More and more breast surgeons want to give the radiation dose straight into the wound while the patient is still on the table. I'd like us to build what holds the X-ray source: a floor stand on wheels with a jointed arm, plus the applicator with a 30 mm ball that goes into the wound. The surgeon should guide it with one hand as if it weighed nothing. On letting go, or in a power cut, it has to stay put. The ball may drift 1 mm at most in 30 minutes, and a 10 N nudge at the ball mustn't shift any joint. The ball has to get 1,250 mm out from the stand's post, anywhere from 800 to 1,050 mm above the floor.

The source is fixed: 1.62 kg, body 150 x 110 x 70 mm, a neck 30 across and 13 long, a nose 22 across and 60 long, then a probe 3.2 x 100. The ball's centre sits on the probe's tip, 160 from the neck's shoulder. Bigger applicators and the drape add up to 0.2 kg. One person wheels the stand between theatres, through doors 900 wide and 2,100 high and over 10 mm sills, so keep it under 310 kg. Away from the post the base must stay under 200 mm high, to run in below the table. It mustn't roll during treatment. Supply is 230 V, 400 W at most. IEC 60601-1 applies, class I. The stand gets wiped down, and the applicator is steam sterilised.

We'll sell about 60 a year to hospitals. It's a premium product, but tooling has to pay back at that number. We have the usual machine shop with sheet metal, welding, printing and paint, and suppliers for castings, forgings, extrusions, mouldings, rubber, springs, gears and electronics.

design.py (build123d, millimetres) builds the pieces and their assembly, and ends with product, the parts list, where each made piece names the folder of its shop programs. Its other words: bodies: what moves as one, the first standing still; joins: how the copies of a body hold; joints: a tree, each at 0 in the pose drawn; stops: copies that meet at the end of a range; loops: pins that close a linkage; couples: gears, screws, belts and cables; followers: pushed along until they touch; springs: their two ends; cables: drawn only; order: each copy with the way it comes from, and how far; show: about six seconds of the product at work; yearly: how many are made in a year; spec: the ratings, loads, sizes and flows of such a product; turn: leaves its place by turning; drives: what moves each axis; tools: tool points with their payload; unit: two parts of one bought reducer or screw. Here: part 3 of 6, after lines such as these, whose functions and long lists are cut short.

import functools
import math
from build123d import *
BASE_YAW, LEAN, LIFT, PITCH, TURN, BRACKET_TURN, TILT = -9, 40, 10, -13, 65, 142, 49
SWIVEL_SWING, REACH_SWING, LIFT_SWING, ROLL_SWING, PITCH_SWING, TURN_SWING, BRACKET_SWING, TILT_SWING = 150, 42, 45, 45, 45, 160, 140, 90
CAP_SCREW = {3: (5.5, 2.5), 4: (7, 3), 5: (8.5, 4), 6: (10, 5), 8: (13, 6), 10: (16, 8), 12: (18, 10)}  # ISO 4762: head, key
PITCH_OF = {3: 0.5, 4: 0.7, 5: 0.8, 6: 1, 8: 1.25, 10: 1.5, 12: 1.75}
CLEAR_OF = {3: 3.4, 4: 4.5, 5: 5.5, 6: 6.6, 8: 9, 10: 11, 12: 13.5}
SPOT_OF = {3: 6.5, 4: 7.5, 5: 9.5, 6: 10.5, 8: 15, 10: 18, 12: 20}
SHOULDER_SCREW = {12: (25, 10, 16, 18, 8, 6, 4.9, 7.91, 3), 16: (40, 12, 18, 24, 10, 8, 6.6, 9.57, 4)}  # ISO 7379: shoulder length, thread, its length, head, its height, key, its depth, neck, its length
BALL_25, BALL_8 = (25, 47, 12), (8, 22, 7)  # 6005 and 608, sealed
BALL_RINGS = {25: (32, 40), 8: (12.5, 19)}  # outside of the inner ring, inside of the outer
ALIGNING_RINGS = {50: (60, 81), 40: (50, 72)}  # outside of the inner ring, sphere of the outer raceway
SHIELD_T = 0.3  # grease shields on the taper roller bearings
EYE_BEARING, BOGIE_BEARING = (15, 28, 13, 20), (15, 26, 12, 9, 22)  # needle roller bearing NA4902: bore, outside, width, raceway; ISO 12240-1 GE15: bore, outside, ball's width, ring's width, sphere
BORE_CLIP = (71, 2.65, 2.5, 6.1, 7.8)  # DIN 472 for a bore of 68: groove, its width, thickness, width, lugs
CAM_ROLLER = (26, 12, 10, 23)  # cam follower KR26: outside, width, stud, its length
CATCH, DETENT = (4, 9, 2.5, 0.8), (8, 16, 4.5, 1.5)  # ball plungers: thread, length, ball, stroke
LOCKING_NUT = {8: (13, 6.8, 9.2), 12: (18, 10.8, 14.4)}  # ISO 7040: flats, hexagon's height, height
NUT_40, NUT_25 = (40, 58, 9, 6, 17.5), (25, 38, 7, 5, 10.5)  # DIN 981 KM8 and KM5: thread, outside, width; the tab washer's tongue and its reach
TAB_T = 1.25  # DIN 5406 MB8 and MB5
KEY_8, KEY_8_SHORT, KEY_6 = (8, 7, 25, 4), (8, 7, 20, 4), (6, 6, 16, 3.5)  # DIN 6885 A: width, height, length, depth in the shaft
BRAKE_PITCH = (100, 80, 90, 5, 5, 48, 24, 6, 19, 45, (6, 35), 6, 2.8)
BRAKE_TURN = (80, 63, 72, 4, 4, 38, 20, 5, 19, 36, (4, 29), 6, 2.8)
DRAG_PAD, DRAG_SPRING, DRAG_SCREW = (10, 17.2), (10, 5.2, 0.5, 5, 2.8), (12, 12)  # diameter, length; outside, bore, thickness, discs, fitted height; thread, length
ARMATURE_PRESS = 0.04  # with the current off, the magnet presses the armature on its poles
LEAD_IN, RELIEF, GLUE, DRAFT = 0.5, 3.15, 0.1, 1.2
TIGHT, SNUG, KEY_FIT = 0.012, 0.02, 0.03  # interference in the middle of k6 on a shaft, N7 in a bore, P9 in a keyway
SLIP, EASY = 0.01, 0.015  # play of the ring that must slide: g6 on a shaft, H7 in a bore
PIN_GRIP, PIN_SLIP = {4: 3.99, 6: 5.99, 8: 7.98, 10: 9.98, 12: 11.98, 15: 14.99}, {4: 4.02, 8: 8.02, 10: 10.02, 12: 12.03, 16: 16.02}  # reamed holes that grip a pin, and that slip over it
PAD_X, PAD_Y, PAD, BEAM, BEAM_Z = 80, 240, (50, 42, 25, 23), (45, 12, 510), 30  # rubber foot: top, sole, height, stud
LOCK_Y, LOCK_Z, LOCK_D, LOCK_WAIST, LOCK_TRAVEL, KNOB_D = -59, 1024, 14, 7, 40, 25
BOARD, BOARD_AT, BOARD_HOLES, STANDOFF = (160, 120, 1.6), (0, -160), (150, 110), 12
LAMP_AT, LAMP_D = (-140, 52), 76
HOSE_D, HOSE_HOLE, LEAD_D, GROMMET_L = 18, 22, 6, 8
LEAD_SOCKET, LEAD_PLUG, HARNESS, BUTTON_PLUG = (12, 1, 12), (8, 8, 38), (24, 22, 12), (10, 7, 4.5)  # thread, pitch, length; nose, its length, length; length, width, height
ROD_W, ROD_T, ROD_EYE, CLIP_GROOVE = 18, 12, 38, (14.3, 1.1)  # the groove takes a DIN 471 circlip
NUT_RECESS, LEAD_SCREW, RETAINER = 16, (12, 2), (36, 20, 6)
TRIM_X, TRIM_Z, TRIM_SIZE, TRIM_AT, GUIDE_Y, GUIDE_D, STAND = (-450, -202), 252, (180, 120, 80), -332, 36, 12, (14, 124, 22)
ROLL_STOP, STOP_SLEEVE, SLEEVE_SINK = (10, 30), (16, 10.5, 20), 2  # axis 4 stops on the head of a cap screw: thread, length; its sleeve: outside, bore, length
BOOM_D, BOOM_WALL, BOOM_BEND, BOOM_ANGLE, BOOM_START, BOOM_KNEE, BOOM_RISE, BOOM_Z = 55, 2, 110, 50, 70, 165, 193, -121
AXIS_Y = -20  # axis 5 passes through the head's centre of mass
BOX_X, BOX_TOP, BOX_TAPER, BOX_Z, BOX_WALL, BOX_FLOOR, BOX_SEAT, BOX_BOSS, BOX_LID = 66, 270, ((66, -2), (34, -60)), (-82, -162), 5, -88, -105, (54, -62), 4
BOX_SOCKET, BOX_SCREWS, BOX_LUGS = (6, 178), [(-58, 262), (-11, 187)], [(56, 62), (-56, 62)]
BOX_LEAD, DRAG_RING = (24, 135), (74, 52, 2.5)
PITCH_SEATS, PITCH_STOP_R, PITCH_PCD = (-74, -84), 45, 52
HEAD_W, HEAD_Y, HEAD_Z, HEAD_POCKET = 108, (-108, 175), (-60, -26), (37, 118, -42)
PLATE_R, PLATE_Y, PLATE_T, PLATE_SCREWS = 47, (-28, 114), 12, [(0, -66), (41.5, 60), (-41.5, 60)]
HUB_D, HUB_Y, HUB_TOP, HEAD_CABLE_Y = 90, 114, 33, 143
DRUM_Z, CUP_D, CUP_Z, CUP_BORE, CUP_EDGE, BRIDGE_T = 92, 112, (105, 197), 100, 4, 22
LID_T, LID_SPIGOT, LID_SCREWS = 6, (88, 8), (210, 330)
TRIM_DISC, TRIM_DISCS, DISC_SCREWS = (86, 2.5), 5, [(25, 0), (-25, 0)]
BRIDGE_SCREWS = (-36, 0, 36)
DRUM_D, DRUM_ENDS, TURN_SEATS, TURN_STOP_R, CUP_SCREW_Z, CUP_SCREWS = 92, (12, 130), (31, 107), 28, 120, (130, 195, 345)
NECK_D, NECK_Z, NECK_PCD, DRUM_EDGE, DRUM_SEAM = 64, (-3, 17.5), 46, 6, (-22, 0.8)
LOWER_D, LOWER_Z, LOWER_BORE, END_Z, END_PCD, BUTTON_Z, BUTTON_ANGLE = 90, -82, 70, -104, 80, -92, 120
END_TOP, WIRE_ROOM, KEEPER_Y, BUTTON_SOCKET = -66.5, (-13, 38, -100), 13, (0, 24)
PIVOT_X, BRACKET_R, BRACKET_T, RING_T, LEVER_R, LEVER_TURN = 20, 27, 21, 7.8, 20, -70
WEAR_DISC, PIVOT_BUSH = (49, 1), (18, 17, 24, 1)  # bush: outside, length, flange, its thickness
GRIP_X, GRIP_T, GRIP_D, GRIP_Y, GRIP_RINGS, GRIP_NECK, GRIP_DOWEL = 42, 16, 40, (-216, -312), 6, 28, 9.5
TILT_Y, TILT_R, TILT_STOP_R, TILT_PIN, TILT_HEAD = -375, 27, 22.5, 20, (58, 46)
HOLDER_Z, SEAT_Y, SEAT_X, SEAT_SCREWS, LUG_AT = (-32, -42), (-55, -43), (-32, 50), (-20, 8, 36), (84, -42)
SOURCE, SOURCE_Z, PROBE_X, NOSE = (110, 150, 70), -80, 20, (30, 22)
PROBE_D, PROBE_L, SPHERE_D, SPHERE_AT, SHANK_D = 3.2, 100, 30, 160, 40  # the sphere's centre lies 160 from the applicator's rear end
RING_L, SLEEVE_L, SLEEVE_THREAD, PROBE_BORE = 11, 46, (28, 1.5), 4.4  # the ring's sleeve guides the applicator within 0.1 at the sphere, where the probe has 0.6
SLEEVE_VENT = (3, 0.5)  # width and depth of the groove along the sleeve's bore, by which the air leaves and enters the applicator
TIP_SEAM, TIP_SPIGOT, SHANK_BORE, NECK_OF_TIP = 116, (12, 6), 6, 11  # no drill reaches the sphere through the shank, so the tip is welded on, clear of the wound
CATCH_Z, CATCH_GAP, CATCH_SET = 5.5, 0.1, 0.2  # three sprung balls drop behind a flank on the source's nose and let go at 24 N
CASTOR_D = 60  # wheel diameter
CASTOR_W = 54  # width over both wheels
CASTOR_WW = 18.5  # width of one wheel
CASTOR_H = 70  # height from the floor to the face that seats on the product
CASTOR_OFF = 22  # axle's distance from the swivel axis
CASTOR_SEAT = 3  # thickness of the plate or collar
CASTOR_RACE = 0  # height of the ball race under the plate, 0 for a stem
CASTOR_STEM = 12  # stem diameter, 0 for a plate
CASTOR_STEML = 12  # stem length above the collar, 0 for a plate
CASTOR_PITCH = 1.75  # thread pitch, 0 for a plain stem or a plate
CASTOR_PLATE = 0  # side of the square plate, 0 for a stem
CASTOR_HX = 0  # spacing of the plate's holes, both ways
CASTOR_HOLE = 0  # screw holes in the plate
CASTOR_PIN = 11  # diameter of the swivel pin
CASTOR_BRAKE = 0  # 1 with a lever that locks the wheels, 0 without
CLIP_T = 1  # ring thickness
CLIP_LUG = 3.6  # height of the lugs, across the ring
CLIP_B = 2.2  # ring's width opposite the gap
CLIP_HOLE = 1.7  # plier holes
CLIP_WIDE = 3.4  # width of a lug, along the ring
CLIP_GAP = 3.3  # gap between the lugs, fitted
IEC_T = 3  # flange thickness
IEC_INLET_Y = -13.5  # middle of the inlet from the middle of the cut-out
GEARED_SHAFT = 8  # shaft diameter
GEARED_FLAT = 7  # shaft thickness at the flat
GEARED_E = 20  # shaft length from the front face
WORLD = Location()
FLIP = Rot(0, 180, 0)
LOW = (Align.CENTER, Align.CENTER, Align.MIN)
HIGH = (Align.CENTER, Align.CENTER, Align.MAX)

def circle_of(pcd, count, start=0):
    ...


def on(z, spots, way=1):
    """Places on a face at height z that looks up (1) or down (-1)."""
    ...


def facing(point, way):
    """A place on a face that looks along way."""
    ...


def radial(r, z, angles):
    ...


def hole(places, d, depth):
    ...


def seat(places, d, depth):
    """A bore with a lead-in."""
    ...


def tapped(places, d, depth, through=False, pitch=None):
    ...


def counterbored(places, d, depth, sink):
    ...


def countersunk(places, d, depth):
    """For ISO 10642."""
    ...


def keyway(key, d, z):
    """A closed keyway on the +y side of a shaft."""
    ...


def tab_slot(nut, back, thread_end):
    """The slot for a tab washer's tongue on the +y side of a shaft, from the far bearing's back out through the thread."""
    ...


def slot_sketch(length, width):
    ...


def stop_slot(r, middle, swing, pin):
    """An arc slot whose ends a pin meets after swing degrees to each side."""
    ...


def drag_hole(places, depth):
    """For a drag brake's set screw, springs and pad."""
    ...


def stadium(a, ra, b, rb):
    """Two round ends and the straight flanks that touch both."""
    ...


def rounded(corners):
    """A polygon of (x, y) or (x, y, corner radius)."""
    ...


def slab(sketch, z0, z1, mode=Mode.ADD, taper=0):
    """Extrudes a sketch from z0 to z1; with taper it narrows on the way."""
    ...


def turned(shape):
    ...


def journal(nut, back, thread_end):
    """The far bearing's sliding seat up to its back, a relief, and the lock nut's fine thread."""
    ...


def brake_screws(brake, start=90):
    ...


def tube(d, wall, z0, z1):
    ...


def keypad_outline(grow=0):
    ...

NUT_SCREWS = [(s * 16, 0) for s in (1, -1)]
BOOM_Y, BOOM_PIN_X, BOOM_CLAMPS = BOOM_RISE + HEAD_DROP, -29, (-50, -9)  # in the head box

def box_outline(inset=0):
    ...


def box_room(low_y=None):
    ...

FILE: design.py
def make_head_box():
    face, rim = BOX_Z
    with BuildPart() as part:
        slab(box_outline(), face, rim)
        with Locations((0, 0, face)):
            Cylinder(BOX_BOSS[0], BOX_BOSS[1] - face, align=LOW)
        slab(box_room(), BOX_SEAT, rim, Mode.SUBTRACT)
        slab(box_room(92), BOX_FLOOR, rim, Mode.SUBTRACT)
        hole(on(BOX_BOSS[1], [(0, 0)]), 42, BOX_BOSS[1] - BOX_SEAT)
        seat(on(BOX_BOSS[1], [(0, 0)]), BALL_25[1] + EASY, BOX_BOSS[1] - PITCH_SEATS[0])
        seat(on(BOX_SEAT, [(0, 0)], -1), BALL_25[1] - SNUG, PITCH_SEATS[1] - BOX_SEAT)
        slab(stop_slot(PITCH_STOP_R, 90, PITCH_SWING, 6), BOX_BOSS[1], BOX_BOSS[1] - 7, Mode.SUBTRACT)
        tapped(on(BOX_SEAT, brake_screws(BRAKE_PITCH, 270), -1), 5, 13)
        seat([facing((-BOX_X, BOOM_Y, BOOM_Z), (-1, 0, 0))], BOOM_D + 0.2, BOX_X + BOX_SOCKET[0] + 12)
        hole(on(rim, [(BOOM_PIN_X, BOOM_Y)], -1), PIN_GRIP[8], 75)
        tapped(on(rim, [(x, BOOM_Y) for x in BOOM_CLAMPS], -1), 8, 16, True)
        counterbored(on(face, BOX_SCREWS), 4, face - rim, 4)
        tapped(on(rim, BOX_LUGS, -1), 4, 11)
    return part.part


def make_head_box_cover():
    rim = BOX_Z[1]
    with BuildPart() as part:
        slab(box_outline(), rim, rim - BOX_LID)
        tapped(on(rim, BOX_SCREWS), 4, BOX_LID, True)
        hole(on(rim, BOX_LUGS), CLEAR_OF[4], BOX_LID)
        tapped(on(rim, [BOX_LEAD]), LEAD_SOCKET[0], BOX_LID, True, LEAD_SOCKET[1])
    return part.part


# The pitch shaft's z runs from the head arm into the box.
PITCH_NUT = (NUT_25, -PITCH_SEATS[1] + BALL_25[2], -BOX_SEAT - 0.5)
PITCH_SHAFT = (-HEAD_POCKET[2] - 8, [(68, -HEAD_POCKET[2]), (31.98, -PITCH_SEATS[0] - BALL_25[2]), (25 + TIGHT, -PITCH_SEATS[0]), *journal(*PITCH_NUT), (19, -BOX_SEAT + 28)], [(8.5, -BOX_SEAT + 28)])
PITCH_SCREWS = circle_of(PITCH_PCD, 4, 45)
HUB_SCREWS = [(s * 20, HUB_Y) for s in (1, -1)]
# Small screws in the head's faces
ARM_PLUG, HUB_PLUG = [facing((0, HEAD_Y[0] - HEAD_W / 2, sum(HEAD_Z) / 2), (0, -1, 0))], on(HUB_TOP, [(HUB_D / 2 - 8, 0)])
DRUM_PLUG, NECK_PLUG = radial(DRUM_D / 2, CUP_Z[0] - 7, [335]), radial(NECK_D / 2, 6, [180])
PLATE_KNOB = [facing((PLATE_R, HUB_Y - 8, HEAD_Z[1] + PLATE_T / 2), (1, 0, 0))]


def make_pitch_shaft():
    with BuildPart() as part:
        turned(PITCH_SHAFT)
        hole(on(-HEAD_POCKET[2], PITCH_SCREWS), CLEAR_OF[6], 8)
        keyway(KEY_6, 19, -BOX_SEAT + 17)
        extrude(tab_slot(*PITCH_NUT), 5, mode=Mode.SUBTRACT)
    return part.part


def make_head_arm():
    (low, top), (back, face), half = HEAD_Y, HEAD_Z, HEAD_W / 2
    with BuildPart() as part:
        with BuildSketch(Plane.XY.offset(back)):
            with Locations((0, low)):
                Circle(half)
                Rectangle(HEAD_W, top - low, align=(Align.CENTER, Align.MIN))
        extrude(amount=face - back)
        slab(stadium((0, AXIS_Y), HEAD_POCKET[0], (0, HEAD_POCKET[1]), HEAD_POCKET[0]), face, HEAD_POCKET[2], Mode.SUBTRACT)
        seat(on(HEAD_POCKET[2], [(0, AXIS_Y)]), 32, HEAD_POCKET[2] - back)
        tapped(on(HEAD_POCKET[2], [(x, AXIS_Y + y) for x, y in PITCH_SCREWS]), 6, HEAD_POCKET[2] - back, True)
        hole(on(back, [(0, AXIS_Y + PITCH_STOP_R)], -1), PIN_GRIP[6], 15)
        tapped(ARM_PLUG, 4, 8)
        counterbored(on(back, PLATE_SCREWS, -1), 4, face - back, 11)
        tapped([facing((x, top, (back + face) / 2), (0, 1, 0)) for x in BRIDGE_SCREWS], 8, 15)
    return part.part


def make_head_plate():
    face = HEAD_Z[1]
    with BuildPart() as part:
        slab(stadium((0, PLATE_Y[0]), PLATE_R, (0, PLATE_Y[1]), PLATE_R), face, face + PLATE_T)
        tapped(on(face, PLATE_SCREWS, -1), 4, 8.2)
        hole(on(face + PLATE_T, HUB_SCREWS), CLEAR_OF[6], PLATE_T)
        hole(on(face + PLATE_T, [(0, HEAD_CABLE_Y)]), 13, PLATE_T)
        tapped(PLATE_KNOB, 5, 16)
    return part.part


PITCH_WEIGHT = (HEAD_Z[1] + PLATE_T, [(HUB_D, HUB_TOP)], [])


def make_pitch_weight():
    """Stands above axis 5, against the source below it."""
    with BuildPart() as part:
        turned(PITCH_WEIGHT)
        tapped(on(PITCH_WEIGHT[0], [(x, y - HUB_Y) for x, y in HUB_SCREWS], -1), 6, 16)
        hole(on(HUB_TOP, [(0, HEAD_CABLE_Y - HUB_Y)]), 13, HUB_TOP - PITCH_WEIGHT[0])
        tapped(HUB_PLUG, 4, 8)
    return part.part


BRIDGE_Y = DRUM_Z - sum(HEAD_Z) / 2
LID_GRIPS = radial(CUP_D / 2, CUP_Z[1] - LID_SPIGOT[1] / 2, LID_SCREWS)
HEAD_LID = (CUP_Z[1] - LID_SPIGOT[1], [(CUP_BORE - 0.1, CUP_Z[1]), (CUP_D, CUP_Z[1] + LID_T - 1.5), ((CUP_D, CUP_D - 3), CUP_Z[1] + LID_T)], [])


def make_head_bridge():
    low, top = CUP_Z
    with BuildPart() as part:
        with Locations((0, 0, low)):
            Cylinder(CUP_D / 2, top - low, align=LOW)
        fillet(part.edges().sort_by(Axis.Z)[0], CUP_EDGE)
        with Locations((0, 0, HEAD_Y[1])):
            Box(HEAD_W, DRUM_Z - HEAD_Z[0], BRIDGE_T, align=(Align.CENTER, Align.MIN, Align.MIN))
        seat(on(low, [(0, 0)], -1), CUP_BORE, top - low)
        counterbored(on(HEAD_Y[1] + BRIDGE_T, [(x, BRIDGE_Y) for x in BRIDGE_SCREWS]), 8, BRIDGE_T, 9)
        countersunk(radial(CUP_D / 2, CUP_SCREW_Z, CUP_SCREWS), 5, 8)
        hole(radial(CUP_D / 2, HEAD_CABLE_Y, [90]), 13, 8)
        tapped(LID_GRIPS, 3, 7, True)
    return part.part


def make_head_lid():
    """Closes the cup over the turn brake, and carries the trim discs."""
    with BuildPart() as part:
        turned(HEAD_LID)
        hole(on(HEAD_LID[0], [(0, 0)], -1), *LID_SPIGOT)
        tapped(on(CUP_Z[1], DISC_SCREWS, -1), 4, LID_T, True)
    return part.part


def make_trim_disc():
    with BuildPart() as part:
        Cylinder(TRIM_DISC[0] / 2, TRIM_DISC[1], align=LOW)
        hole(on(TRIM_DISC[1], DISC_SCREWS), CLEAR_OF[4], TRIM_DISC[1])
    return part.part


UPPER_DRUM = (DRUM_ENDS[0], [(DRUM_D, CUP_Z[0] + 3), (CUP_BORE - 0.1, DRUM_ENDS[1])], [(NECK_D + 1.5, NECK_Z[1] + 0.5), (BALL_25[1] + EASY, TURN_SEATS[0]), (42, TURN_SEATS[1]), (BALL_25[1] - SNUG, DRUM_ENDS[1])])
TURN_NUT = (NUT_25, TURN_SEATS[1] + BALL_25[2], DRUM_ENDS[1] - 2)
TURN_SHAFT = (NECK_Z[0] - 5, [(29.98, NECK_Z[0]), (NECK_D, NECK_Z[1]), (31, TURN_SEATS[0] - BALL_25[2]), (25 + TIGHT, TURN_SEATS[0]), *journal(*TURN_NUT), (19, DRUM_ENDS[1] + 27)], [])
LOWER_DRUM = (LOWER_Z, [(LOWER_D, DRUM_SEAM[0]), (LOWER_D - DRUM_SEAM[1], sum(DRUM_SEAM)), (LOWER_D, NECK_Z[0] - 2), ((LOWER_D, LOWER_D - 4), NECK_Z[0])], [(LOWER_BORE, NECK_Z[0] - 9), (30, NECK_Z[0])])
DRUM_END = (END_Z, [(LOWER_D, LOWER_Z), (LOWER_BORE - 0.1, END_TOP)], [])
NECK_SCREWS, END_SCREWS = circle_of(NECK_PCD, 4, 45), circle_of(END_PCD, 3, 60)
PLUG_AT = radial(DRUM_D / 2, 85, [-112])


def make_upper_drum():
    with BuildPart() as part:
        turned(UPPER_DRUM)
        with BuildSketch(Plane.XZ):  # rounds the lower rim
            with Locations((DRUM_D / 2 - DRUM_EDGE, DRUM_ENDS[0] + DRUM_EDGE)):
                Rectangle(2 * DRUM_EDGE, 2 * DRUM_EDGE, align=(Align.MIN, Align.MAX))
                Circle(DRUM_EDGE, mode=Mode.SUBTRACT)
        revolve(axis=Axis.Z, mode=Mode.SUBTRACT)
        slab(stop_slot(TURN_STOP_R, TURN, TURN_SWING, 4), NECK_Z[1] + 0.5, NECK_Z[1] + 6, Mode.SUBTRACT)
        tapped(on(DRUM_ENDS[1], brake_screws(BRAKE_TURN, 270)), 4, 10)
        tapped(radial(CUP_BORE / 2, CUP_SCREW_Z, CUP_SCREWS), 5, 9)
        drag_hole(PLUG_AT, DRUM_D / 2 - 19)
        tapped(DRUM_PLUG, 4, 8)
    return part.part


TURN_BORE = 8.5


def make_turn_shaft():
    with BuildPart() as part:
        turned(TURN_SHAFT)
        hole(on(DRUM_ENDS[1] + 27, [(0, 0)]), TURN_BORE, DRUM_ENDS[1] + 27 - TURN_SHAFT[0])
        tapped(on(NECK_Z[0], NECK_SCREWS, -1), 5, 13)
        hole(on(NECK_Z[1], [(TURN_STOP_R, 0)]), PIN_GRIP[4], 8.5)
        keyway(KEY_6, 19, DRUM_ENDS[1] + 16)
        extrude(tab_slot(*TURN_NUT), 5, mode=Mode.SUBTRACT)
        tapped(NECK_PLUG, 4, 8)
    return part.part


def make_lower_drum():
    with BuildPart() as part:
        turned(LOWER_DRUM)
        hole(on(NECK_Z[0], NECK_SCREWS), CLEAR_OF[5], 9)
        tapped(on(LOWER_Z, END_SCREWS, -1), 4, 11)
    return part.part


BUTTONS = radial(LOWER_D / 2, BUTTON_Z, (BUTTON_ANGLE, -BUTTON_ANGLE))

BRACKET_TOP, BRACKET_PIN, NUT_SEAT = END_Z - WEAR_DISC[1] - 0.2, (PIVOT_X, LEVER_R), LOWER_Z + 1
NUT_KEEPERS = [(PIVOT_X, s * KEEPER_Y) for s in (1, -1)]


def nut_pocket():
    """Holds the pivot's lock nut by the whole height of its flats; two washers keep it down."""
    flats = LOCKING_NUT[12][0] + 0.2
    return rounded([(PIVOT_X + i * (flats / 2 + 2.5), j * flats / 2, 3.5) for i, j in ((1, 1), (-1, 1), (-1, -1), (1, -1))])


def make_drum_end():
    with BuildPart() as part:
        turned(DRUM_END)
        counterbored(on(END_Z, END_SCREWS, -1), 4, LOWER_Z - END_Z, 5)
        hole(on(END_TOP, [(WIRE_ROOM[0], 0)]), WIRE_ROOM[1], END_TOP - WIRE_ROOM[2])  # room for the buttons' leads
        slab(nut_pocket(), NUT_SEAT, END_TOP, Mode.SUBTRACT)
        tapped(on(END_TOP, NUT_KEEPERS), 4, 9)
        hole(on(END_Z, [(PIVOT_X, 0)], -1), PIN_SLIP[16], BRACKET_LOW + SHOULDER_SCREW[16][4] + SHOULDER_SCREW[16][0] - END_Z)
        hole(on(END_Z, [(PIVOT_X, 0)], -1), 12.2, NUT_SEAT - END_Z)
        hole(on(END_Z, [BRACKET_PIN], -1), PIN_GRIP[6], 12)
        tapped(BUTTONS, 10, 27, True)
    return part.part


def make_wear_disc():
    """The clamp lever's tip presses on it, and not on paint."""
    d, thick = WEAR_DISC
    with BuildPart() as part:
        Cylinder(d / 2, thick, align=HIGH)
        hole(on(0, [(0, 0)]), 16.4, thick)
        hole(on(0, [(0, LEVER_R)]), 6.4, thick)
    return part.part


BRACKET_LOW = BRACKET_TOP - BRACKET_T - RING_T
BUSH_SEAT = BRACKET_LOW + SHOULDER_SCREW[16][4] + PIVOT_BUSH[3]
BRACKET_SCREWS = [(s * 16, BRACKET_TOP - BRACKET_T / 2) for s in (1, -1)]


def make_bracket_block():
    with BuildPart() as part:
        with BuildSketch(Plane.XY.offset(BRACKET_TOP)):
            Circle(BRACKET_R)
            Rectangle(GRIP_X - GRIP_T / 2, 2 * BRACKET_R, align=(Align.MIN, Align.CENTER))
        extrude(amount=-BRACKET_T)
        with Locations((0, 0, BRACKET_LOW)):
            Cylinder(BRACKET_R - 1, RING_T, align=LOW)
        hole(on(BRACKET_LOW, [(0, 0)], -1), PIVOT_BUSH[2] + 1, BUSH_SEAT - BRACKET_LOW)
        seat(on(BUSH_SEAT, [(0, 0)], -1), PIVOT_BUSH[0] - SNUG, BRACKET_TOP - BUSH_SEAT)
        slab(stop_slot(LEVER_R, 0, BRACKET_SWING, 6), BRACKET_TOP, BRACKET_TOP - 4.5, Mode.SUBTRACT)
        tapped(on(BRACKET_TOP, [(-LEVER_R, 0)]), 6, BRACKET_T, True)
        hole(on(BRACKET_LOW, [(-LEVER_R, 0)], -1), CLEAR_OF[6], RING_T + 6)
        tapped([facing((GRIP_X - GRIP_T / 2, y, z), (1, 0, 0)) for y, z in BRACKET_SCREWS], 5, 12)
    return part.part


def along_grip(y, way, xs=(0,)):
    return [facing((x, y, 0), (0, way, 0)) for x in xs]


GRIP_SINK, GRIP_KNOB = 95, [facing((-BRACKET_R, -170, 0), (-1, 0, 0))]


def make_grip_plate():
    half, neck = BRACKET_R, GRIP_NECK / 2
    with BuildPart() as part:
        slab(rounded([(half, BRACKET_TOP), (-half, BRACKET_TOP), (-half, -186, 8), (-neck, -203, 8), (-neck, GRIP_Y[0]), (neck, GRIP_Y[0]), (neck, -203, 8), (half, -186, 8)]), -GRIP_T / 2, GRIP_T / 2)
        countersunk(on(GRIP_T / 2, BRACKET_SCREWS), 5, GRIP_T)
        hole(along_grip(BRACKET_TOP, 1), SPOT_OF[6], GRIP_SINK)
        hole(along_grip(GRIP_Y[0], -1), CLEAR_OF[6], BRACKET_TOP - GRIP_Y[0] - GRIP_SINK)
        hole(along_grip(GRIP_Y[0], -1, [GRIP_DOWEL]), PIN_SLIP[4], 7)
        tapped(GRIP_KNOB, 4, 12)
    return part.part


GRIP_L = GRIP_Y[0] - GRIP_Y[1]
GRIP_SHAPE = (0, [step for k in range(1, GRIP_RINGS + 1) for step in ([(GRIP_D, k * GRIP_L / GRIP_RINGS - 1), (GRIP_D - 3, k * GRIP_L / GRIP_RINGS + 1)] if k < GRIP_RINGS else [(GRIP_D, GRIP_L)])], [(10.5, GRIP_L)])


def make_grip():
    with BuildPart() as part:
        turned(GRIP_SHAPE)
        hole(on(GRIP_L, [(GRIP_DOWEL, 0)]) + on(0, [(GRIP_DOWEL, 0)], -1), PIN_GRIP[4], 7)
    return part.part


def make_holder_arm():
    neck = GRIP_NECK / 2
    with BuildPart() as part:
        with BuildSketch(Plane.XY.offset(-GRIP_T / 2)):
            add(stadium((0, TILT_Y), TILT_R, (0, GRIP_Y[1] + 4), neck - 0.5))
            split(bisect_by=Plane.XZ.offset(-GRIP_Y[1]))
        extrude(amount=GRIP_T)
        seat(on(GRIP_T / 2, [(0, TILT_Y)]), TILT_PIN, GRIP_T)
        hole(on(-GRIP_T / 2, [(0, TILT_Y + TILT_STOP_R)], -1), PIN_GRIP[4], 7)
        tapped(along_grip(GRIP_Y[1], 1), 6, 20)
        hole(along_grip(GRIP_Y[1], 1, [GRIP_DOWEL]), PIN_SLIP[4], 7)
    return part.part


# The tilt joint, outwards from the holder arm: friction washer, pressure ring, disc spring, the pin's head.
FACE_Z, WASHER_T, DISC_H = GRIP_T / 2, 1, 1.4
TILT_SEAT = -FACE_Z - WASHER_T
PRESSURE_RING = (FACE_Z + WASHER_T, [(2 * TILT_R - 1, FACE_Z + 7.1)], [(TILT_PIN + 0.2, FACE_Z + 6), (41, FACE_Z + 7.1)])
TILT_HEAD_Z = FACE_Z + 6 + DISC_H
TILT_SLOT = (3, TILT_HEAD_Z + 10.5)
TILT_PIN_SHAPE = (TILT_SEAT - 24, [(12, TILT_SEAT - 9, 1.75), (9.4, TILT_SEAT - 5), (TILT_PIN - 0.04, TILT_HEAD_Z), (TILT_HEAD[0], TILT_HEAD_Z + 7), ((TILT_HEAD[0], TILT_HEAD[0] - 4), TILT_HEAD_Z + 9), (26, TILT_HEAD_Z + 13)], [])


def make_tilt_pin():
    with BuildPart() as part:
        turned(TILT_PIN_SHAPE)
        with Locations(*[(0, s * (TILT_HEAD[1] / 2 + 10), TILT_HEAD_Z) for s in (1, -1)]):  # spanner flats
            Box(TILT_HEAD[0], 20, 20, align=LOW, mode=Mode.SUBTRACT)
        with Locations((0, 0, TILT_SLOT[1])):
            Box(TILT_HEAD[0], TILT_SLOT[0], 10, align=LOW, mode=Mode.SUBTRACT)
    return part.part


def make_pressure_ring():
    with BuildPart() as part:
        turned(PRESSURE_RING)
    return part.part


def make_friction_washer():
    return tube(38, (38 - TILT_PIN - 0.4) / 2, 0, WASHER_T)


def holder_outline():
    (lx, ly), (x0, x1), low = LUG_AT, SEAT_X, SEAT_Y[0]
    with BuildSketch() as sketch:
        add(stadium((0, 0), TILT_R, LUG_AT, 11))
        add(rounded([(-22, 0), (-22, -30, 12), (x0, low + 10, 4), (x0, low), (x1, low), (x1, -30)]))
        fillet([v for v in sketch.vertices() if abs(v.X + 22) < 0.01 and -20 < v.Y < 0 or abs(v.X - x1) < 0.01 and v.Y > low + 1], 6)
    return sketch.sketch


def make_holder():
    near, far = HOLDER_Z
    with BuildPart() as part:
        slab(holder_outline(), near, far)
        with Locations((0, 0, near)):
            Cylinder(TILT_R - 0.5, TILT_SEAT - near, align=LOW)
        seat(on(TILT_SEAT, [(0, 0)]), TILT_PIN, 5)
        tapped(on(TILT_SEAT, [(0, 0)]), 12, TILT_SEAT - far, True)
        slab(stop_slot(TILT_STOP_R, 90, TILT_SWING, 4), TILT_SEAT, TILT_SEAT - 5, Mode.SUBTRACT)
        countersunk(on(near, [(x, sum(SEAT_Y) / 2) for x in SEAT_SCREWS]), 4, near - far)
        hole(on(near, [LUG_AT]), 10.5, near - far)  # eye
    return part.part


SEAT_R = HOLDER_Z[1] - SOURCE_Z
THUMB_AT = [facing((PROBE_X + SEAT_R * x, sum(SEAT_Y) / 2, SOURCE_Z + SEAT_R * z), (x, 0, z)) for x, z in ((1, 0), (0, -1))]


def make_source_seat():
    with BuildPart() as part:
        with BuildSketch(Plane((0, SEAT_Y[0], 0), (1, 0, 0), (0, 1, 0))):
            add(rounded([(SEAT_X[0], -HOLDER_Z[1]), (SEAT_X[1], -HOLDER_Z[1]), (PROBE_X + SEAT_R, -HOLDER_Z[1] + 14, 10), (PROBE_X + SEAT_R, -SOURCE_Z + SEAT_R, SEAT_R - 4), (SEAT_X[0], -SOURCE_Z + SEAT_R, SEAT_R - 4)]))
        extrude(amount=SEAT_Y[1] - SEAT_Y[0])
        seat([facing((PROBE_X, SEAT_Y[1], SOURCE_Z), (0, 1, 0))], NOSE[0] + 0.1, SEAT_Y[1] - SEAT_Y[0])
        tapped(on(HOLDER_Z[1], [(x, sum(SEAT_Y) / 2) for x in SEAT_SCREWS]), 4, 12)
        tapped(THUMB_AT, 5, SEAT_R - 12, True)
    return part.part


def make_source_pad():
    with BuildPart() as part:
        slab(rounded([(-20, SEAT_Y[1] + 1, 3), (24, SEAT_Y[1] + 1, 3), (24, 20, 12), (-20, 20, 12)]), HOLDER_Z[1], HOLDER_Z[1] - 3)
    return part.part


SPHERE_FROM = SPHERE_AT - math.sqrt(SPHERE_D**2 - NECK_OF_TIP**2) / 2
SLEEVE_END, TIP_END = RING_L + 12, TIP_SEAM - TIP_SPIGOT[1]
SEAM_D = SHANK_D + (NECK_OF_TIP - SHANK_D) * (TIP_SEAM - SLEEVE_L) / (SPHERE_FROM - SLEEVE_L)
APPLICATOR_RING = (0, [(SHANK_D + 2, RING_L), (25.6, RING_L + 2.65), (SLEEVE_THREAD[0], SLEEVE_END, SLEEVE_THREAD[1]), (25.8, SLEEVE_L)], [(NOSE[1] + 0.03, SLEEVE_L)])
SHANK_CORE = SLEEVE_THREAD[0] - SLEEVE_THREAD[1]
APPLICATOR_SHANK = (RING_L, [(SHANK_D, SLEEVE_L), ((SHANK_D, SEAM_D), TIP_SEAM)], [(SHANK_CORE, SLEEVE_L + 1), (NOSE[1] + 0.5, 62), ((NOSE[1] + 0.5, SHANK_BORE), 67), (SHANK_BORE, TIP_END - 2.3), ((SHANK_BORE, TIP_SPIGOT[0]), TIP_END - 0.5), (TIP_SPIGOT[0], TIP_SEAM)])
CATCH_AT, SLEEVE_VENT_TO = radial(SHANK_D / 2 + 1, CATCH_Z, (60, 180, 300)), NOSE[1] / 2 + SLEEVE_VENT[1]


def make_applicator_ring():
    with BuildPart() as part:
        turned(APPLICATOR_RING)
        Box(SLEEVE_VENT_TO, SLEEVE_VENT[0], SLEEVE_L, align=(Align.MIN, Align.CENTER, Align.MIN), mode=Mode.SUBTRACT)
        tapped(CATCH_AT, CATCH[0], 11, True)
    return part.part


def make_applicator_shank():
    with BuildPart() as part:
        turned(APPLICATOR_SHANK)
        tapped(on(RING_L, [(0, 0)], -1), SLEEVE_THREAD[0], SLEEVE_END + 3 - RING_L, True, SLEEVE_THREAD[1])
    return part.part


def sphere_section():
    """Sphere, neck and the cone's end are one piece; its spigot is spin-welded into the shank, and the seam is polished."""
    r, tip, bore, spigot = SPHERE_D / 2, SPHERE_AT + 2, PROBE_BORE / 2, TIP_SPIGOT[0] / 2
    with BuildSketch(Plane.XZ) as sketch:
        with BuildLine():
            Polyline((0, SPHERE_AT + r), (0, tip), (bore, tip), (bore, TIP_END), (spigot - LEAD_IN, TIP_END), (spigot, TIP_END + LEAD_IN), (spigot, TIP_SEAM), (SEAM_D / 2, TIP_SEAM), (NECK_OF_TIP / 2, SPHERE_FROM))
            ThreePointArc((NECK_OF_TIP / 2, SPHERE_FROM), (r, SPHERE_AT), (0, SPHERE_AT + r))
        make_face()
    return sketch.sketch


def make_applicator_sphere():
    with BuildPart() as part:
        revolve(sphere_section(), Axis.Z)
    return part.part


# ---- Bought parts ----
def socket(key, top, depth):
    with BuildSketch(Plane.XY.offset(top)) as sketch:
        RegularPolygon(key / 2, 6, major_radius=False)
    extrude(sketch.sketch, -depth, mode=Mode.SUBTRACT)


def screw(kind, d, length):
    head, key = CAP_SCREW[d]
    with BuildPart() as part:
        Cylinder(d / 2, length, align=HIGH)
        chamfer(part.edges().sort_by(Axis.Z)[0], 0.1 * d)
        if kind == "ISO4762":
            Cylinder(head / 2, d, align=LOW)
            socket(key, d, 0.55 * d)
        elif kind == "ISO7380":
            Cone(0.95 * d, 0.45 * d, 0.55 * d, align=LOW)
            socket(0.625 * d, 0.55 * d, 0.33 * d)
        elif kind == "ISO10642":
            Cone(d / 2, 1.12 * d, 0.62 * d, align=HIGH)
            socket(0.625 * d, 0, 0.4 * d)
        else:
            socket(d / 2, 0, 0.5 * d)
    return part.part


def rod(d, length):
    with BuildPart() as part:
        Cylinder(d / 2, length, align=LOW)
        chamfer(part.edges().filter_by(GeomType.CIRCLE), 0.1 * d)
    return part.part


def revolved(points):
    with BuildPart() as part:
        revolve(Plane.XZ * rounded(points), Axis.Z)
    return part.part


def hexagon(flats, height, bore=0):
    with BuildPart() as part:
        with BuildSketch():
            RegularPolygon(flats / 2, 6, major_radius=False)
            if bore:
                Circle(bore / 2, mode=Mode.SUBTRACT)
        extrude(amount=height)
    return part.part


def taper_cup(size):
    """The outer ring; its back lies on z = 0."""
    _, outside, _, _, width, corner, _, _, angle, _, apex, _ = size
    slope = math.tan(math.radians(angle))
    with BuildPart() as part:
        Cylinder(outside / 2, width, align=LOW)
        fillet(part.edges().filter_by(GeomType.CIRCLE).sort_by(Axis.Z)[0], corner)
        Cone(0.04 - apex * slope, 0.04 + (width - apex) * slope, width, align=LOW, mode=Mode.SUBTRACT)
    return part.part


def taper_cone(size):
    """The inner ring with its rollers and cage."""
    bore, outside, back, width, _, corner, roller, count, angle, lean, apex, middle = size
    half = math.radians(angle - lean)
    slope, length = math.tan(math.radians(lean) - half), 0.68 * width
    low, high = back - 0.87 * width, back - 0.19 * width
    r_low, r_high = (low - apex) * slope + 0.05, (high - apex) * slope + 0.05
    cage, flare = (bore + outside) / 4 + 0.2 * roller, 0.41 * width * math.tan(math.radians(lean))
    with BuildPart() as part:
        with Locations((0, 0, (low + high) / 2)):
            Cone(cage - flare, cage + flare, 0.82 * width)
            Cone(cage - flare - 0.12 * roller, cage + flare - 0.12 * roller, 0.82 * width, mode=Mode.SUBTRACT)
        with Locations(*[Rot(0, 0, 360 * k / count) * Pos(0, 0, apex) * Rot(0, lean, 0) * Pos(0, 0, middle) for k in range(count)]):
            Cone((middle - length / 2) * math.tan(half), (middle + length / 2) * math.tan(half), length)
        with BuildSketch(Plane.XZ):
            Polygon((bore / 2, back - width), (r_low + 0.12 * roller, back - width), (r_low + 0.12 * roller, low), (r_low, low), (r_high, high), (r_high + 0.35 * roller, high), (r_high + 0.35 * roller, back), (bore / 2, back), align=None)
        revolve(axis=Axis.Z)
        fillet(part.edges().filter_by(GeomType.CIRCLE).group_by(Axis.Z)[-1].sort_by(SortBy.RADIUS)[0], corner)
    return part.part


def ball_ring(size, outer):
    """Balls and seals go with the outer ring, and run in the inner ring's groove."""
    bore, outside, width = size
    inner, land = [d / 2 for d in BALL_RINGS[bore]]
    gap, deep = 0.03 * outer, width / 10
    track = [(inner + gap, width * 0.7), (inner + gap - deep, width * 0.6), (inner + gap - deep, width * 0.4), (inner + gap, width * 0.3)]
    if not outer:
        return revolved([(bore / 2, 0), (bore / 2, width), (inner, width), *track, (inner, 0)])
    return revolved([(inner + gap, 0.3), (land, 0.3), (land, 0), (outside / 2, 0), (outside / 2, width), (land, width), (land, width - 0.3), (inner + gap, width - 0.3), *track])


def aligning_ring(size, outer):
    """The rolling elements and seals go with the inner ring."""
    bore, outside, width = size
    land, sphere = ALIGNING_RINGS[bore]
    with BuildPart() as part:
        with Locations((0, 0, width / 2)):
            if outer:
                Cylinder(outside / 2, width)
                Sphere(sphere / 2 + 0.03, mode=Mode.SUBTRACT)
            else:
                Sphere(sphere / 2)
                Box(sphere, sphere, width - 1, mode=Mode.INTERSECT)
                Cylinder(land / 2, width)
                Cylinder(bore / 2, width, mode=Mode.SUBTRACT)
    return part.part


def grease_shield(size):
    """Clamped on the inner ring's back; its rim closes on the outer ring."""
    bore, outside, back, _, width, *_ = size
    rim, edge = outside / 2 - 1.5, width + 0.1
    return revolved([(bore / 2 + 0.05, back), (rim - SHIELD_T, back), (rim - SHIELD_T, edge), (rim, edge), (rim, back + SHIELD_T), (bore / 2 + 0.05, back + SHIELD_T)])


def make_bore_clip():
    groove, _, thick, width, lugs = BORE_CLIP
    with BuildPart() as part:
        with BuildSketch():
            Circle(groove / 2)
            with Locations((0, width / 4)):
                Circle(groove / 2 - 0.75 * width, mode=Mode.SUBTRACT)
            with Locations(*[(s * 9, groove / 2 - lugs / 2 - 1.5) for s in (1, -1)]):
                Circle(lugs / 2)
                Circle(1.5, mode=Mode.SUBTRACT)
            Rectangle(11, groove, align=(Align.CENTER, Align.MIN), mode=Mode.SUBTRACT)
        extrude(amount=thick)
    return part.part


def make_drag_springs():
    """The discs face each other in turn."""
    outside, bore, thick, count, height = DRAG_SPRING
    rise = height / count
    with BuildPart() as part:
        for k in range(count):
            with Locations(Pos(0, 0, (k + k % 2) * rise) * (FLIP if k % 2 else WORLD)):
                add(disc_spring(outside, bore, thick, rise + 0.02 * (k < count - 1 and k % 2 == 0)))
            if k % 2:
                add(tube(outside, 0.3, (k + 1) * rise - 0.1, (k + 1) * rise + 0.1))
    return part.part


def make_stop_sleeve():
    outside, bore, length = STOP_SLEEVE
    return tube(outside, (outside - bore) / 2, 0, length)


def make_earth_stud():
    """Self-clinching: it is pressed into the sheet for good, and its head lies flush and has no drive."""
    return revolved([(0, 0), (2, 0), (2, 14.5), (1.55, 15), (0, 15)])


def tab_washer(size):
    """Its tongue lies in the shaft's slot, and one tab is bent into the nut."""
    bore, outside, _, tongue, reach = size
    with BuildPart() as part:
        with BuildSketch():
            Circle(outside / 2 - 1.5)
            with PolarLocations(outside / 2 - 1, 11, 30, 330):
                Rectangle(6, 4)
            Circle(bore / 2 + 0.1, mode=Mode.SUBTRACT)
            with Locations((0, reach)):
                Rectangle(tongue - 0.1, 4, align=(Align.CENTER, Align.MIN))
        extrude(amount=TAB_T)
        with Locations((outside / 2 - 2, 0, 0)):
            Box(TAB_T, 5, 6, align=(Align.MIN, Align.CENTER, Align.MIN))
    return part.part


def locking_nut(d):
    flats, height, top = LOCKING_NUT[d]
    with BuildPart() as part:
        add(hexagon(flats, height, d))
        add(tube(0.94 * flats, (0.94 * flats - d) / 2, height, top))
    return part.part


def eye_bearing(outer):
    bore, outside, width, raceway = EYE_BEARING
    d, inside = (outside, raceway + 0.03) if outer else (raceway, bore)
    return tube(d, (d - inside) / 2, -width / 2, width / 2)


def bogie_bearing(outer):
    bore, outside, ball, ring, sphere = BOGIE_BEARING
    with BuildPart() as part:
        if outer:
            Cylinder(outside / 2, ring)
            Sphere(sphere / 2 + 0.03, mode=Mode.SUBTRACT)
        else:
            Sphere(sphere / 2)
            Box(sphere, sphere, ball, mode=Mode.INTERSECT)
            Cylinder(bore / 2, ball, mode=Mode.SUBTRACT)
    return part.part


def cam_roller(ring):
    """The stud's collar bears on z = 0."""
    outside, width, stud, length = CAM_ROLLER
    if ring:
        return revolved([(7.05, 0.6), (outside / 2, 0.6, 0.3), (outside / 2, width + 0.6, 0.3), (7.05, width + 0.6)])
    with BuildPart() as part:
        add(revolved([(0, -length), (stud / 2, -length), (stud / 2, 0), (9.75, 0), (9.75, 0.5), (7, 0.5), (7, width + 0.7), (9.75, width + 0.7), (9.75, width + 1.2), (0, width + 1.2)]))
        socket(4, width + 1.2, 4)
    return part.part


def plunger_body(size):
    """Its ball looks out of the face on z = 0."""
    d, length, ball, _ = size
    with BuildPart() as part:
        Cylinder(d / 2, length, align=HIGH)
        chamfer(part.edges().filter_by(GeomType.CIRCLE), 0.08 * d)
        Cylinder(ball / 2 + 0.05, 0.6 * length, align=HIGH, mode=Mode.SUBTRACT)
        with Locations((0, 0, -length)):
            Box(2 * d, 0.15 * d, 0.35 * d, mode=Mode.SUBTRACT)
    return part.part


def plunger_ball(size):
    """As it stands when nothing presses it in."""
    _, _, d, stroke = size
    with BuildPart() as part:
        with Locations((0, 0, stroke - d / 2)):
            Sphere(d / 2)
    return part.part


def make_pivot_bush():
    outside, length, flange, thick = PIVOT_BUSH
    return revolved([(8.01, 0), (flange / 2, 0), (flange / 2, thick), (outside / 2, thick), (outside / 2, length), (8.01, length)])


def harness_nose(size, grow=0):
    """One corner is cut off, so that the plug goes in one way only."""
    _, width, height = size
    y, z, corner = width / 2 - height / 6 + grow, height / 3 + grow, height / 4
    return Plane((0, 0, height / 2), (0, 1, 0), (1, 0, 0)) * rounded([(-y, -z), (y, -z), (y, z - corner), (y - corner, z), (-y, z)])


def harness_socket(size):
    """Sticks on z = 0 and opens towards +x."""
    with BuildPart() as part:
        Box(*size, align=(Align.MAX, Align.CENTER, Align.MIN))
        extrude(harness_nose(size), -size[0] / 2, mode=Mode.SUBTRACT)
    return part.part


def harness_plug(size):
    length, width, height = size
    with BuildPart() as part:
        with Locations((0, 0, height / 2)):
            Box(length / 2, width, 5 * height / 6, align=(Align.MIN, Align.CENTER, Align.CENTER))
        extrude(harness_nose(size, 0.02), 0.5 - length / 2)
    return part.part


def make_lead_socket():
    (d, _, length), (nose, depth, _) = LEAD_SOCKET, LEAD_PLUG
    with BuildPart() as part:
        add(hexagon(d + 3, 2))
        Cylinder(d / 2, length, align=HIGH)
        hole(on(2, [(0, 0)]), nose, depth + 0.5)
    return part.part


def make_lead_plug():
    nose, depth, length = LEAD_PLUG
    return revolved([(0, -depth), (nose / 2 + 0.02, -depth), (nose / 2 + 0.02, 0), (6, 0), (6, length - 14), (4, length), (0, length)])


def make_bonding_stud():
    """DIN 42801: a pin of 6 for the theatre's equipotential lead."""
    with BuildPart() as part:
        add(hexagon(10, 4))
        add(revolved([(0, -14), (3, -14), (3, 18, 1), (0, 18)]))
    return part.part


def lock_nut(size):
    bore, outside, width, *_ = size
    with BuildPart() as part:
        add(revolved([(bore / 2, 0), (bore / 2 + 3.4, 0), (outside / 2, 2.5), (outside / 2, width), (bore / 2, width)]))
        with PolarLocations(outside / 2, 4):
            Box(4.5, 5.5, 3 * width, mode=Mode.SUBTRACT)
    return part.part


def parallel_key(key):
    """Lies along z in the keyway, its floor on y = 0."""
    with BuildPart() as part:
        extrude(Plane((0, 0, 0), (0, 0, 1), (0, 1, 0)) * slot_sketch(key[2], key[0]), key[1])
    return part.part


def brake_magnet(size):
    flange, outside, _, d, thick, bore, length, *_ = size
    with BuildPart() as part:
        add(revolved([(bore / 2, 0), (flange / 2, 0), (flange / 2, thick), (outside / 2, thick), (outside / 2, length), (bore / 2, length)]))
        hole(on(thick, brake_screws(size)), d + 0.4, thick)
    return part.part


def brake_rotor(size):
    """The armature is riveted to the hub through a diaphragm, and lifts 0.3 without sliding. Six screws draw the hub's cone tight on the shaft; the key is a second hold."""
    _, outside, _, d, _, inside, face, armature, bore, hub, (start, end), key, key_depth = size
    back, web, grip = face + armature, 0.42 * outside, (bore - SNUG) / 2
    with BuildPart() as part:
        add(revolved([(grip + LEAD_IN, start), (hub / 2, start), (hub / 2, back), (inside / 2, back), (inside / 2, face - ARMATURE_PRESS), (outside / 2, face - ARMATURE_PRESS), (outside / 2, back), (web, back), (web, end), (grip, end), (grip, start + LEAD_IN)]))
        Box(key, bore / 2 + key_depth, end, align=(Align.CENTER, Align.MIN, Align.MIN), mode=Mode.SUBTRACT)
        with Locations(*on(end, circle_of((bore + hub) / 2 + 2, 6))):
            Cylinder(0.55 * d, 0.6 * d, align=LOW)
    return part.part


def make_floor_pad():
    top, sole, height, stud = PAD
    return revolved([(0, -height), (sole / 2, -height, 2.4), (top / 2, 0), (4, 0), (4, stud), (0, stud)])


def disc_spring(outside, bore, thick, height):
    return revolved([(outside / 2, 0), (outside / 2, thick), (bore / 2, height), (bore / 2, height - thick)])


def grommet(bore, hole_d):
    """Pushed into its hole up to the collar."""
    inner, outer = bore / 2, hole_d / 2
    return revolved([(inner, -GROMMET_L), (outer - 0.4, -GROMMET_L), (outer + 0.1, 1 - GROMMET_L), (outer + 0.1, 0), (outer + 2.5, 0), (outer + 2.5, 1), (outer + 1.5, 2), (inner, 2)])


def ball_knob():
    with BuildPart() as part:
        with Locations((0, 0, 10)):
            Sphere(KNOB_D / 2)
        split(bisect_by=Plane.XY)
        hole(on(0, [(0, 0)], -1), 6, 14)
    return part.part


HUB_Z, SCREW_BACK = (6, 24), TRIM_X[1] - TRIM_X[0] + 2 * STAND[0]


def make_lead_screw():
    """Its far end is held in a bearing; its hub slides on the gear motor's flat, and passes torque only."""
    r, end, shoulder = LEAD_SCREW[0] / 2, BALL_8[0] / 2, SCREW_BACK - BALL_8[2]
    with BuildPart() as part:
        add(revolved([(0, HUB_Z[0]), (8, HUB_Z[0]), (8, HUB_Z[1]), (r, HUB_Z[1]), (r, shoulder), (end, shoulder), (end, SCREW_BACK + 11), (0, SCREW_BACK + 11)]))
        with BuildSketch():
            Circle(GEARED_SHAFT / 2 + 0.02)
            split(bisect_by=Plane.YZ.offset(GEARED_FLAT - GEARED_SHAFT / 2 + 0.02), keep=Keep.BOTTOM)
        extrude(amount=GEARED_E + 1, mode=Mode.SUBTRACT)
    return part.part


def make_mains_plug():
    """IEC 60320 C13, in the inlet's coordinates."""
    with BuildPart() as part:
        slab(Pos(0, IEC_INLET_Y) * rounded([(-12, -8), (12, -8), (12, 3.2), (7.2, 8), (-7.2, 8), (-12, 3.2)]), IEC_T - 16.5, IEC_T + 1)
        slab(Pos(0, IEC_INLET_Y) * rounded([(-14, -9, 3), (14, -9, 3), (14, 9, 3), (-14, 9, 3)]), IEC_T + 1, IEC_T + 26)
        with Locations((0, IEC_INLET_Y, IEC_T + 26)):
            Cone(7, 5, 16, align=LOW)
        with Locations(*[(x, IEC_INLET_Y + y, IEC_T - 16.5) for x, y in ((-7, -2), (7, -2), (0, 2))]):
            Box(1.96, 4, 16, align=LOW, mode=Mode.SUBTRACT)
    return part.part


def make_trim_nut():
    with BuildPart() as part:
        add(revolved([(LEAD_SCREW[0] / 2 + 0.05, -20), (10, -20), (10, 0), (21, 0), (21, 5), (LEAD_SCREW[0] / 2 + 0.05, 5)]))
        hole(on(5, NUT_SCREWS), CLEAR_OF[4], 5)
    return part.part


def make_keypad():
    with BuildPart() as part:
        extrude(keypad_outline(), 1.2)
        with Locations(*[(48 - 20 * k, 27, 1.2) for k in range(6)], *[(x, 5, 1.2) for x in (48, -32, -52)], (-98, 27, 1.2)):
            Box(15, 15, 0.8, align=LOW)
        with Locations((-26, -21, 1.2)):
            Box(72, 28, 0.3, align=LOW)
    return part.part


def make_standoff():
    with BuildPart() as part:
        add(hexagon(5.5, STANDOFF))
        Cylinder(1.5, 6, align=HIGH)
        hole(on(STANDOFF, [(0, 0)]), 3, 7)
    return part.part


def make_dome_lamp():
    with BuildPart() as part:
        with BuildSketch(Plane.XZ):
            with BuildLine():
                Polyline((0, 9), (0, 0), (LAMP_D / 2, 0), (LAMP_D / 2, 2))
                ThreePointArc((LAMP_D / 2, 2), (LAMP_D / 4, 7.3), (0, 9))
            make_face()
        revolve(axis=Axis.Z)
        Cylinder(4.9, 8, align=HIGH)
    return part.part


def make_button_body():
    return revolved([(0, -16), (5, -16), (5, 0), (6.5, 0), (6.5, 2), (2.55, 2), (2.55, -8), (0, -8)])


def make_button_head():
    with BuildPart() as part:
        with Locations((0, 0, 10)):
            Sphere(9.5)
        split(bisect_by=Plane.XY.offset(4))
        with Locations((0, 0, -6)):
            Cylinder(2.5, 12, align=LOW)
    return part.part


def shoulder_screw(d):
    """The shoulder's end lies on z = 0."""
    length, size, stud, head, height, key, depth, neck, neck_length = SHOULDER_SCREW[d]
    with BuildPart() as part:
        with Locations((0, 0, length)):
            Cylinder(head / 2, height, align=LOW)
            Cylinder(0.47 * d, 2, align=HIGH)
        chamfer(part.edges().group_by(Axis.Z)[-1], 0.04 * head)
        socket(key, length + height, depth)
        Cylinder(d / 2, length - 2, align=LOW)
        chamfer(part.edges().group_by(Axis.Z)[0], 0.03 * d)
        Cylinder(neck / 2, neck_length, align=HIGH)
        with Locations((0, 0, -neck_length)):
            Cylinder(size / 2, stud - neck_length, align=HIGH)
        chamfer(part.edges().group_by(Axis.Z)[0], 0.6 * PITCH_OF[size])
    return part.part


LEVER_STUD = 32


def make_clamp_lever():
    with BuildPart() as part:
        add(revolved([(0, -LEVER_STUD), (3, -LEVER_STUD), (3, 0), (5, 0), (5, 9), (7, 9), (7, 26), (0, 26)]))
        extrude(Plane.XZ * rounded([(0, 15), (45, 30, 2), (44, 36, 2), (0, 25)]), 4, both=True)
    return part.part


def make_thumb_screw():
    return revolved([(0, -30), (2.5, -30), (2.5, 0), (4, 0), (4, 2), (7, 2, 1), (7, 6, 1), (0, 6)])


def make_knurled_screw():
    return revolved([(0, -10), (2, -10), (2, 0), (8, 0, 0.5), (8, 3.5, 0.5), (0, 3.5)])


SOURCE_STAND, SOURCE_LEAD_X = SEAT_Y[0] - 1 - SEAT_Y[1], -50


def make_source():
    """z runs along the probe from the applicator's rear end; the body stands on the seat, 13 behind."""
    length, height, width = SOURCE
    stand, tip, r = SOURCE_STAND, SPHERE_AT - PROBE_L, NOSE[1] / 2
    flank = CATCH_Z + CATCH[2] / math.sqrt(2) - CATCH[2] / 2 + CATCH[3] - CATCH_SET - CATCH_GAP  # the catch's balls bear on it, and draw the applicator home
    groove = [(r, CATCH_Z - 2.1), (r - 0.8, CATCH_Z - 1.3), (r - 0.8, flank - 0.8), (r, flank)]
    with BuildPart() as part:
        slab(Pos(width / 2 - length / 2, 0) * slot_sketch(length, width), stand, stand - height)
        fillet(part.faces().sort_by(Axis.Z)[0].edges(), 4)
        slab(Pos(width / 2 - length / 2, 0) * slot_sketch(length + 2, width + 2), stand - 76, stand - 77, Mode.SUBTRACT)  # seam of the case
        slab(Pos(width / 2 - length / 2, 0) * slot_sketch(length - 1, width - 1), stand - 76, stand - 77)
        add(revolved([(0, stand), (NOSE[0] / 2, stand), (NOSE[0] / 2, 0), (r, 0), *groove, (r, tip - 2), (r - 1, tip), (PROBE_D / 2, tip), (PROBE_D / 2, SPHERE_AT, 1.5), (0, SPHERE_AT)]))
        hole(on(stand - height, [(SOURCE_LEAD_X, 0)], -1), LEAD_PLUG[0], LEAD_PLUG[1] + 0.5)
    return part.part


def make_castor_mount():
    down = (Align.CENTER, Align.CENTER, Align.MAX)
    with BuildPart() as mount:
        if CASTOR_PLATE:
            Box(CASTOR_PLATE, CASTOR_PLATE, CASTOR_SEAT, align=down)
            fillet(mount.edges().filter_by(Axis.Z), 4)
            with GridLocations(CASTOR_HX, CASTOR_HX, 2, 2):
                Cylinder(CASTOR_HOLE / 2, 3 * CASTOR_SEAT, mode=Mode.SUBTRACT)
            Cylinder(CASTOR_PLATE * 0.36, CASTOR_SEAT + CASTOR_RACE, align=down)  # ball race
        else:
            Cylinder(CASTOR_STEM / 2, CASTOR_STEML, align=(Align.CENTER, Align.CENTER, Align.MIN))
            chamfer(mount.edges().sort_by(Axis.Z)[-1], 1)
            if CASTOR_PITCH:  # hexagon for the spanner
                with BuildSketch():
                    RegularPolygon(CASTOR_STEM * 0.8, 6, major_radius=False)
                extrude(amount=-CASTOR_SEAT)
            else:
                Cylinder(CASTOR_STEM * 0.75, CASTOR_SEAT, align=down)
                with Locations((0, 0, CASTOR_STEML * 0.7)):  # groove of the spring ring
                    Torus(CASTOR_STEM / 2 + 0.4, 1, mode=Mode.SUBTRACT)
        Cylinder(CASTOR_PIN / 2, CASTOR_SEAT + CASTOR_RACE + CASTOR_D * 0.45, align=down)
    return mount.part


def make_castor_hood():
    axle = CASTOR_D / 2 - CASTOR_H
    gap = CASTOR_W - 2 * CASTOR_WW
    with BuildPart() as hood:
        with BuildSketch(Plane.XZ):
            with Locations((CASTOR_OFF, axle)):
                Circle(CASTOR_D / 2 + 3)
                Rectangle(3 * CASTOR_D, 3 * CASTOR_D, rotation=35, align=(Align.CENTER, Align.MAX), mode=Mode.SUBTRACT)
        extrude(amount=CASTOR_W / 2 - 0.5, both=True)
        fillet(hood.edges().filter_by(GeomType.CIRCLE), 1.5)
        with Locations((0, 0, -CASTOR_SEAT - CASTOR_RACE - 0.2)):  # the boss that turns on the pin
            Cylinder(gap / 2 + 1.5, CASTOR_D * 0.5, align=(Align.CENTER, Align.CENTER, Align.MAX))
        if CASTOR_BRAKE:
            with Locations((CASTOR_OFF + CASTOR_D * 0.39, 0, axle + CASTOR_D * 0.42)):
                Box(CASTOR_D * 0.26, CASTOR_W * 0.5, 3.5)
        with Locations(Location((CASTOR_OFF, 0, axle), (90, 0, 0))):
            Cylinder(CASTOR_D * 0.3, gap)
        for s in (-1, 1):  # room for the wheels
            with Locations(Location((CASTOR_OFF, s * (CASTOR_W + gap) / 4, axle), (90, 0, 0))):
                Cylinder(CASTOR_D / 2 + 1, CASTOR_WW, mode=Mode.SUBTRACT)
        with Locations(Location((CASTOR_OFF, 0, axle), (90, 0, 0))):
            Cylinder(4, CASTOR_W - 8)  # steel axle
        Cylinder(CASTOR_PIN / 2 + 0.1, 2 * (CASTOR_SEAT + CASTOR_RACE + CASTOR_D * 0.45 + 0.2), mode=Mode.SUBTRACT)
    return hood.part

def castor_helper(side):
    with BuildPart() as wheel:
        with Locations(Location((CASTOR_OFF, side * (CASTOR_W - CASTOR_WW + 0.3) / 2, CASTOR_D / 2 - CASTOR_H), (90, 0, 0))):
            Cylinder(CASTOR_D / 2, CASTOR_WW - 0.3)
            fillet(wheel.edges().filter_by(GeomType.CIRCLE), 2.5)
        with Locations(Location((CASTOR_OFF, side * CASTOR_W / 2, CASTOR_D / 2 - CASTOR_H), (90, 0, 0))):
            Cylinder(CASTOR_D * 0.36, 3, mode=Mode.SUBTRACT)  # the disc lies in from the tread
        with Locations(Location((CASTOR_OFF, side * (CASTOR_W / 2 - 1.5), CASTOR_D / 2 - CASTOR_H), (90, 0, 0))):
            Cylinder(CASTOR_D * 0.12, 3)  # hub, level with the tread
        with Locations(Location((CASTOR_OFF, 0, CASTOR_D / 2 - CASTOR_H), (90, 0, 0))):
            Cylinder(4.1, CASTOR_W - 7.8, mode=Mode.SUBTRACT)
    return wheel.part


def make_castor_left_wheel():
    return castor_helper(1)


def make_castor_right_wheel():
    return castor_helper(-1)


def make_circlip():
    inner = CLIP_GROOVE[0] / 2  # it sits on the groove's floor
    across = CLIP_GAP / 2 + CLIP_WIDE / 2  # from the middle to a plier hole
    with BuildPart() as ring:
        with BuildSketch() as flat:
            with Locations((0, 0.2 * CLIP_B)):
                Circle(inner + 0.8 * CLIP_B)  # off centre: the ring thins towards its lugs
            with Locations((-across, -0.6 * inner), (across, -0.6 * inner)):
                Rectangle(CLIP_WIDE, inner + CLIP_LUG, align=(Align.CENTER, Align.MAX))
            Circle(inner + CLIP_LUG, mode=Mode.INTERSECT)
            Circle(inner, mode=Mode.SUBTRACT)
            Rectangle(CLIP_GAP, inner + 2 * CLIP_LUG, align=(Align.CENTER, Align.MAX), mode=Mode.SUBTRACT)
            fillet(flat.vertices(), 0.15 * CLIP_B)
            down = math.sqrt((inner + CLIP_LUG - CLIP_HOLE) ** 2 - across**2)
            with Locations((-across, -down), (across, -down)):
                Circle(CLIP_HOLE / 2, mode=Mode.SUBTRACT)  # for the pliers
        extrude(amount=CLIP_T)
    return ring.part
